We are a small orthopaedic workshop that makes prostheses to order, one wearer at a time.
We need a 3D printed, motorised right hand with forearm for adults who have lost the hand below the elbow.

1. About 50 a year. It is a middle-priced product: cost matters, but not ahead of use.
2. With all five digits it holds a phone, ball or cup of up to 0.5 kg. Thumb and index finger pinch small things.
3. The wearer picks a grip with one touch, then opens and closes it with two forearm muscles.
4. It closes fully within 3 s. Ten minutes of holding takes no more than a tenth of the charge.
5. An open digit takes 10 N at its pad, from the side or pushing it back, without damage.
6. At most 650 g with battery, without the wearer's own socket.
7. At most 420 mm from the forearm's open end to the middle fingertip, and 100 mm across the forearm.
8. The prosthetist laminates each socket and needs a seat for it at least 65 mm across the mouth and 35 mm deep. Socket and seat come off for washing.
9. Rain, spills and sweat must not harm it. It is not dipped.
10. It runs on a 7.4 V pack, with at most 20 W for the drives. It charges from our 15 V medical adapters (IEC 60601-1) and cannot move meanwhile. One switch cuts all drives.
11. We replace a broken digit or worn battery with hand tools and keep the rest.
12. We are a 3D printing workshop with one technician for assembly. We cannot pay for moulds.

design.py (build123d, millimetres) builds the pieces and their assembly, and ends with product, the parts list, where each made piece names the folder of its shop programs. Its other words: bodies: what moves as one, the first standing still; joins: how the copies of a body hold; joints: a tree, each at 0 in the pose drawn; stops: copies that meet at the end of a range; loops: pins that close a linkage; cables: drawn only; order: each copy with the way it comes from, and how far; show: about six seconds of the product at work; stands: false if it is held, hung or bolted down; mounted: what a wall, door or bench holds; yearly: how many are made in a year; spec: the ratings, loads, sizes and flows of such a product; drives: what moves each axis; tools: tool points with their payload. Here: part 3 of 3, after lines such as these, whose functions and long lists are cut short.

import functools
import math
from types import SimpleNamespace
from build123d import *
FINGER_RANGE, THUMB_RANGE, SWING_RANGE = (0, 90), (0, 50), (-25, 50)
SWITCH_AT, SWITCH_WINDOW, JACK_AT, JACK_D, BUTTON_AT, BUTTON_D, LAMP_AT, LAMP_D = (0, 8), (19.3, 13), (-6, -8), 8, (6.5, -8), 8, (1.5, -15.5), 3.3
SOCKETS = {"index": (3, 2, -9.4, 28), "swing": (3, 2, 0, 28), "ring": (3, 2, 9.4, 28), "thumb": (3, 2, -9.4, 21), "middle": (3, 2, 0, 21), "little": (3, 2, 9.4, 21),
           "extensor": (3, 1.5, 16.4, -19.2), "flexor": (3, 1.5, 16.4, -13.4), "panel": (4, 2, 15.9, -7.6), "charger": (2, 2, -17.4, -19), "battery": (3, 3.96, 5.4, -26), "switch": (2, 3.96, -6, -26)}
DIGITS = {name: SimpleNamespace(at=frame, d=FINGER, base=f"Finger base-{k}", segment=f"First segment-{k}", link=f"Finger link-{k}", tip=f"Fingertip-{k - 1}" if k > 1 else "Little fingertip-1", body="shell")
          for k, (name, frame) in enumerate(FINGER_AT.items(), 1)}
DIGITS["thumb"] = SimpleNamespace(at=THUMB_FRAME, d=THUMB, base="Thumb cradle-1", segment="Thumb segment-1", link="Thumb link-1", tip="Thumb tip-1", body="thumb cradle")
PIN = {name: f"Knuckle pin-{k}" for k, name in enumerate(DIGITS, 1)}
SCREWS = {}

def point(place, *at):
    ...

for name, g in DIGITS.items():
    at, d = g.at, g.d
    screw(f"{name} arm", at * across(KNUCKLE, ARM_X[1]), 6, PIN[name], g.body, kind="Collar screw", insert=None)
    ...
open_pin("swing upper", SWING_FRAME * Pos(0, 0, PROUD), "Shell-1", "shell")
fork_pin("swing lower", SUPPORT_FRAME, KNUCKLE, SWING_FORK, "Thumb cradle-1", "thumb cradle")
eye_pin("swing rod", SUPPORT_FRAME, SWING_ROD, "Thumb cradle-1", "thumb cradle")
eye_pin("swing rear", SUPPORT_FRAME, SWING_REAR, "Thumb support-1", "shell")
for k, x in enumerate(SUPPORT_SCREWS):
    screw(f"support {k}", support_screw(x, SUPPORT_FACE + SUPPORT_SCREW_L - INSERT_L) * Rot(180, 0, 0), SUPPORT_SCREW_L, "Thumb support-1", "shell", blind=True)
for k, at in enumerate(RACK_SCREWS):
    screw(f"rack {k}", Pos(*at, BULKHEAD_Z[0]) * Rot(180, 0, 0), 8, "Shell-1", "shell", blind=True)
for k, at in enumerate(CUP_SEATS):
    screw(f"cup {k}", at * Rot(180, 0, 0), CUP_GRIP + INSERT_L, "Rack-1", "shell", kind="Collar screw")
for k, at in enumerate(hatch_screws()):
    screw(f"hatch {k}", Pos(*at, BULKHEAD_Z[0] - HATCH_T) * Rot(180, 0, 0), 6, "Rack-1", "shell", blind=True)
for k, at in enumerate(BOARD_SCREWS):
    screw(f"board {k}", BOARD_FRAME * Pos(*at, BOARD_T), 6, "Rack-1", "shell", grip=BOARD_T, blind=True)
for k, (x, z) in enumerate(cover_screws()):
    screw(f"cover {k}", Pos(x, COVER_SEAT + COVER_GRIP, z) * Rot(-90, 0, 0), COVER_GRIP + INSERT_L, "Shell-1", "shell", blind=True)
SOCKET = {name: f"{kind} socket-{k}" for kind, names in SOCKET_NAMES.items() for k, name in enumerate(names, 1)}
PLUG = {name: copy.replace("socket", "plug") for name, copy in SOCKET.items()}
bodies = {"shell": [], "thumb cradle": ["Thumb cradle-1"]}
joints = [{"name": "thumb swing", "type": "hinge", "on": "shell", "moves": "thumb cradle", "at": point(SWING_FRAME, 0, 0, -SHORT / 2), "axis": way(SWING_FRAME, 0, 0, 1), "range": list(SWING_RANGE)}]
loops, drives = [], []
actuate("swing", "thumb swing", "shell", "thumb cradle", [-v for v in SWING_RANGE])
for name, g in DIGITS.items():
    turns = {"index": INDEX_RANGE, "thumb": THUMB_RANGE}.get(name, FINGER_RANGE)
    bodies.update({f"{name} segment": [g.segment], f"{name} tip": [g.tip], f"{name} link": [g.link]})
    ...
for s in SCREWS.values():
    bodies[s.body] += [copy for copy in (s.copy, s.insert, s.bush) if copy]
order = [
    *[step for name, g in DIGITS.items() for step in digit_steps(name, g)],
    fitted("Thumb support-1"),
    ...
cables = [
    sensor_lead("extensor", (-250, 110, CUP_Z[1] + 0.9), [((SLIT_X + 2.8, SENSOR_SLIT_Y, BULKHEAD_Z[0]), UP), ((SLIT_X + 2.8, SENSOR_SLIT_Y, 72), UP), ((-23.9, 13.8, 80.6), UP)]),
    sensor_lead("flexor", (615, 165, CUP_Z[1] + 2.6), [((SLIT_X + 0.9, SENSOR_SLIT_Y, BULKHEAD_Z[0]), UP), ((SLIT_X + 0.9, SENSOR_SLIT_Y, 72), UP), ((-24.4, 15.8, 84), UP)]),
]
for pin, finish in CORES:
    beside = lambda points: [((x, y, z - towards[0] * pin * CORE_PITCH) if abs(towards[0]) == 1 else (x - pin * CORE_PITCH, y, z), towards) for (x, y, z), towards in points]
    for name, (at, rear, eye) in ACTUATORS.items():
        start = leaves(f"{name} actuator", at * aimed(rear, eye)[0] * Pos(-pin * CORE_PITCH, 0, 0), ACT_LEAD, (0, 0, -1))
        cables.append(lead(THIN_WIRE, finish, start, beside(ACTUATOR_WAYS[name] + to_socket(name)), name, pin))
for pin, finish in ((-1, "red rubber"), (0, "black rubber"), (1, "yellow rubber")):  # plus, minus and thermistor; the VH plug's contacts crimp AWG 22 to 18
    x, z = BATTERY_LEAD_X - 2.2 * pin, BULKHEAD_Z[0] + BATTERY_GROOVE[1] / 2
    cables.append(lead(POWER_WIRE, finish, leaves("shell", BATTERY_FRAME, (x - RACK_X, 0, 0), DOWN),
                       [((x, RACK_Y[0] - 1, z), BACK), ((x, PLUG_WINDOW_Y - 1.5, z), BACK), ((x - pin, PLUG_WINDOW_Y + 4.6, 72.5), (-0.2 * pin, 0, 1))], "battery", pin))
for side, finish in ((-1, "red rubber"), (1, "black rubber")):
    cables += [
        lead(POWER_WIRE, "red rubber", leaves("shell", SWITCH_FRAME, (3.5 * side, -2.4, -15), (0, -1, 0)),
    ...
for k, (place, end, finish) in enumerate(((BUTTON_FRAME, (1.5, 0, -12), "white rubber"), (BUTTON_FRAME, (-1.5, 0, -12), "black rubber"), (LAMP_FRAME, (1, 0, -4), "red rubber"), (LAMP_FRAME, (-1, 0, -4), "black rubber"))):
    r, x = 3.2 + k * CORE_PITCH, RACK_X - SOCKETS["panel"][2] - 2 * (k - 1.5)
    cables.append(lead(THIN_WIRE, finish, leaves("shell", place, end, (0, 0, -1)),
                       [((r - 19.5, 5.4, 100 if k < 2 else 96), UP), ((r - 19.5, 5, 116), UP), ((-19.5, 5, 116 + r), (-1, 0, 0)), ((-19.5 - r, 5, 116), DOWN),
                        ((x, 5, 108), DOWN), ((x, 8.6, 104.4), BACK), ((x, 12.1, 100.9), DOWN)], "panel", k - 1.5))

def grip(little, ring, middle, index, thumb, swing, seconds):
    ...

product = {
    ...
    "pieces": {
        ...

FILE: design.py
        "Charging jack": {"bought": "sealed DC jack 5.5 x 2.1, IP65, 2 A", "finish": "black plastic", "material": "PA6", "grams": 2,
                          "threads": [{"male": True, "d": JACK_D, "pitch": 1, "from": [0, 0, 0], "to": [0, 0, -8]}]},
        "Jack nut": {"bought": "ISO4035 M8x1"},
        "Lamp": {"bought": "LED 3", "finish": "green plastic"},
        **{name: {"bought": bought, "finish": "white plastic", "material": "PA6", "grams": grams} for name, bought, grams in (
            ("Signal socket", "JST B3B-PH-K header, 3 ways, 2 A", 0.2), ("Small socket", "JST B2B-PH-K header, 2 ways, 2 A", 0.15), ("Power socket", "JST B2P-VH header, 2 ways, 10 A", 0.6),
            ("Signal plug", "JST PHR-3 plug, 3 ways, 2 A", 0.2), ("Small plug", "JST PHR-2 plug, 2 ways, 2 A", 0.15), ("Power plug", "JST VHR-2N plug, 2 ways, 10 A", 0.8),
            ("Sensor socket", "JST B3B-ZR header, 3 ways, 1 A", 0.1), ("Sensor plug", "JST ZHR-3 plug, 3 ways, 1 A", 0.1),
            ("Panel socket", "JST B4B-PH-K header, 4 ways, 2 A", 0.25), ("Panel plug", "JST PHR-4 plug, 4 ways, 2 A", 0.25),
            ("Battery socket", "JST B3P-VH header, 3 ways, 10 A", 0.9), ("Battery plug", "JST VHR-3N plug, 3 ways, 10 A", 1.1))},
    },
    "bodies": bodies,
    "joins": [*[[s.insert, s.host, "press"] for s in SCREWS.values() if s.insert],  # the inserts are knurled and melted in
              *[[PIN[name], g.base, "press"] for name, g in DIGITS.items()],
              *[[s.copy, s.insert or s.host, "glue"] for name, s in SCREWS.items() if s.sleeve or name.endswith(("arm", "knuckle", "rod", "rear"))],  # low-strength thread lock on every pivot, which a key undoes
              *[[PLUG[name], SOCKET[name], "press"] for name in SOCKETS],  # PH and ZH plugs hold by a detent, VH plugs by a latch
              *[[copy, "Controller board-1", "solder"] for copy in SOCKET.values()],
              *[[f"Sensor pad-{k}", other, "glue"] for k in (1, 2) for other in (f"Muscle sensor-{k}", "Socket cup-1")],  # on the cup by hook-and-loop tape
              ["Wrist grommet-1", "Shell-1", "snap"], ["Cover gasket-1", "Shell-1", "glue"], ["Cuff seal-1", "Shell-1", "glue"],
              ["Main switch-1", "Service cover-1", "snap"], ["Grip button-1", "Service cover-1", "snap"], ["Lamp-1", "Service cover-1", "glue"]],
    "joints": joints,
    "stops": [{"joint": "thumb knuckle", "at": THUMB_RANGE[1], "between": ["Thumb segment-1", "Thumb cradle-1"]},
              *[{"joint": f"{name} knuckle", "at": 0, "between": [g.segment, g.base]} for name, g in DIGITS.items()]],
    "loops": loops,
    "drives": drives,
    "tools": [{"on": g.tip, "at": point(g.at, 0, g.d.middle[0] - 4, g.d.middle[1] + 35), "payload_kg": 0.1} for g in DIGITS.values()],
    "cables": cables,
    "order": order,
    "show": [grip(90, 90, 80, 0, 20, 40, 2.2), grip(25, 25, 25, 25, 0, -25, 1.6), grip(60, 57, 54, 63, 32, -10, 1), grip(60, 57, 54, 63, 45, -10, 0.5), grip(0, 0, 0, 0, 0, 0, 1.6)],
    "stands": False,
    "mounted": ["Socket cup-1"],  # the wearer's socket, laminated into the cup, carries the hand
    "spec": {"grams": 490, "volts": 7.4, "watts": 20},
}
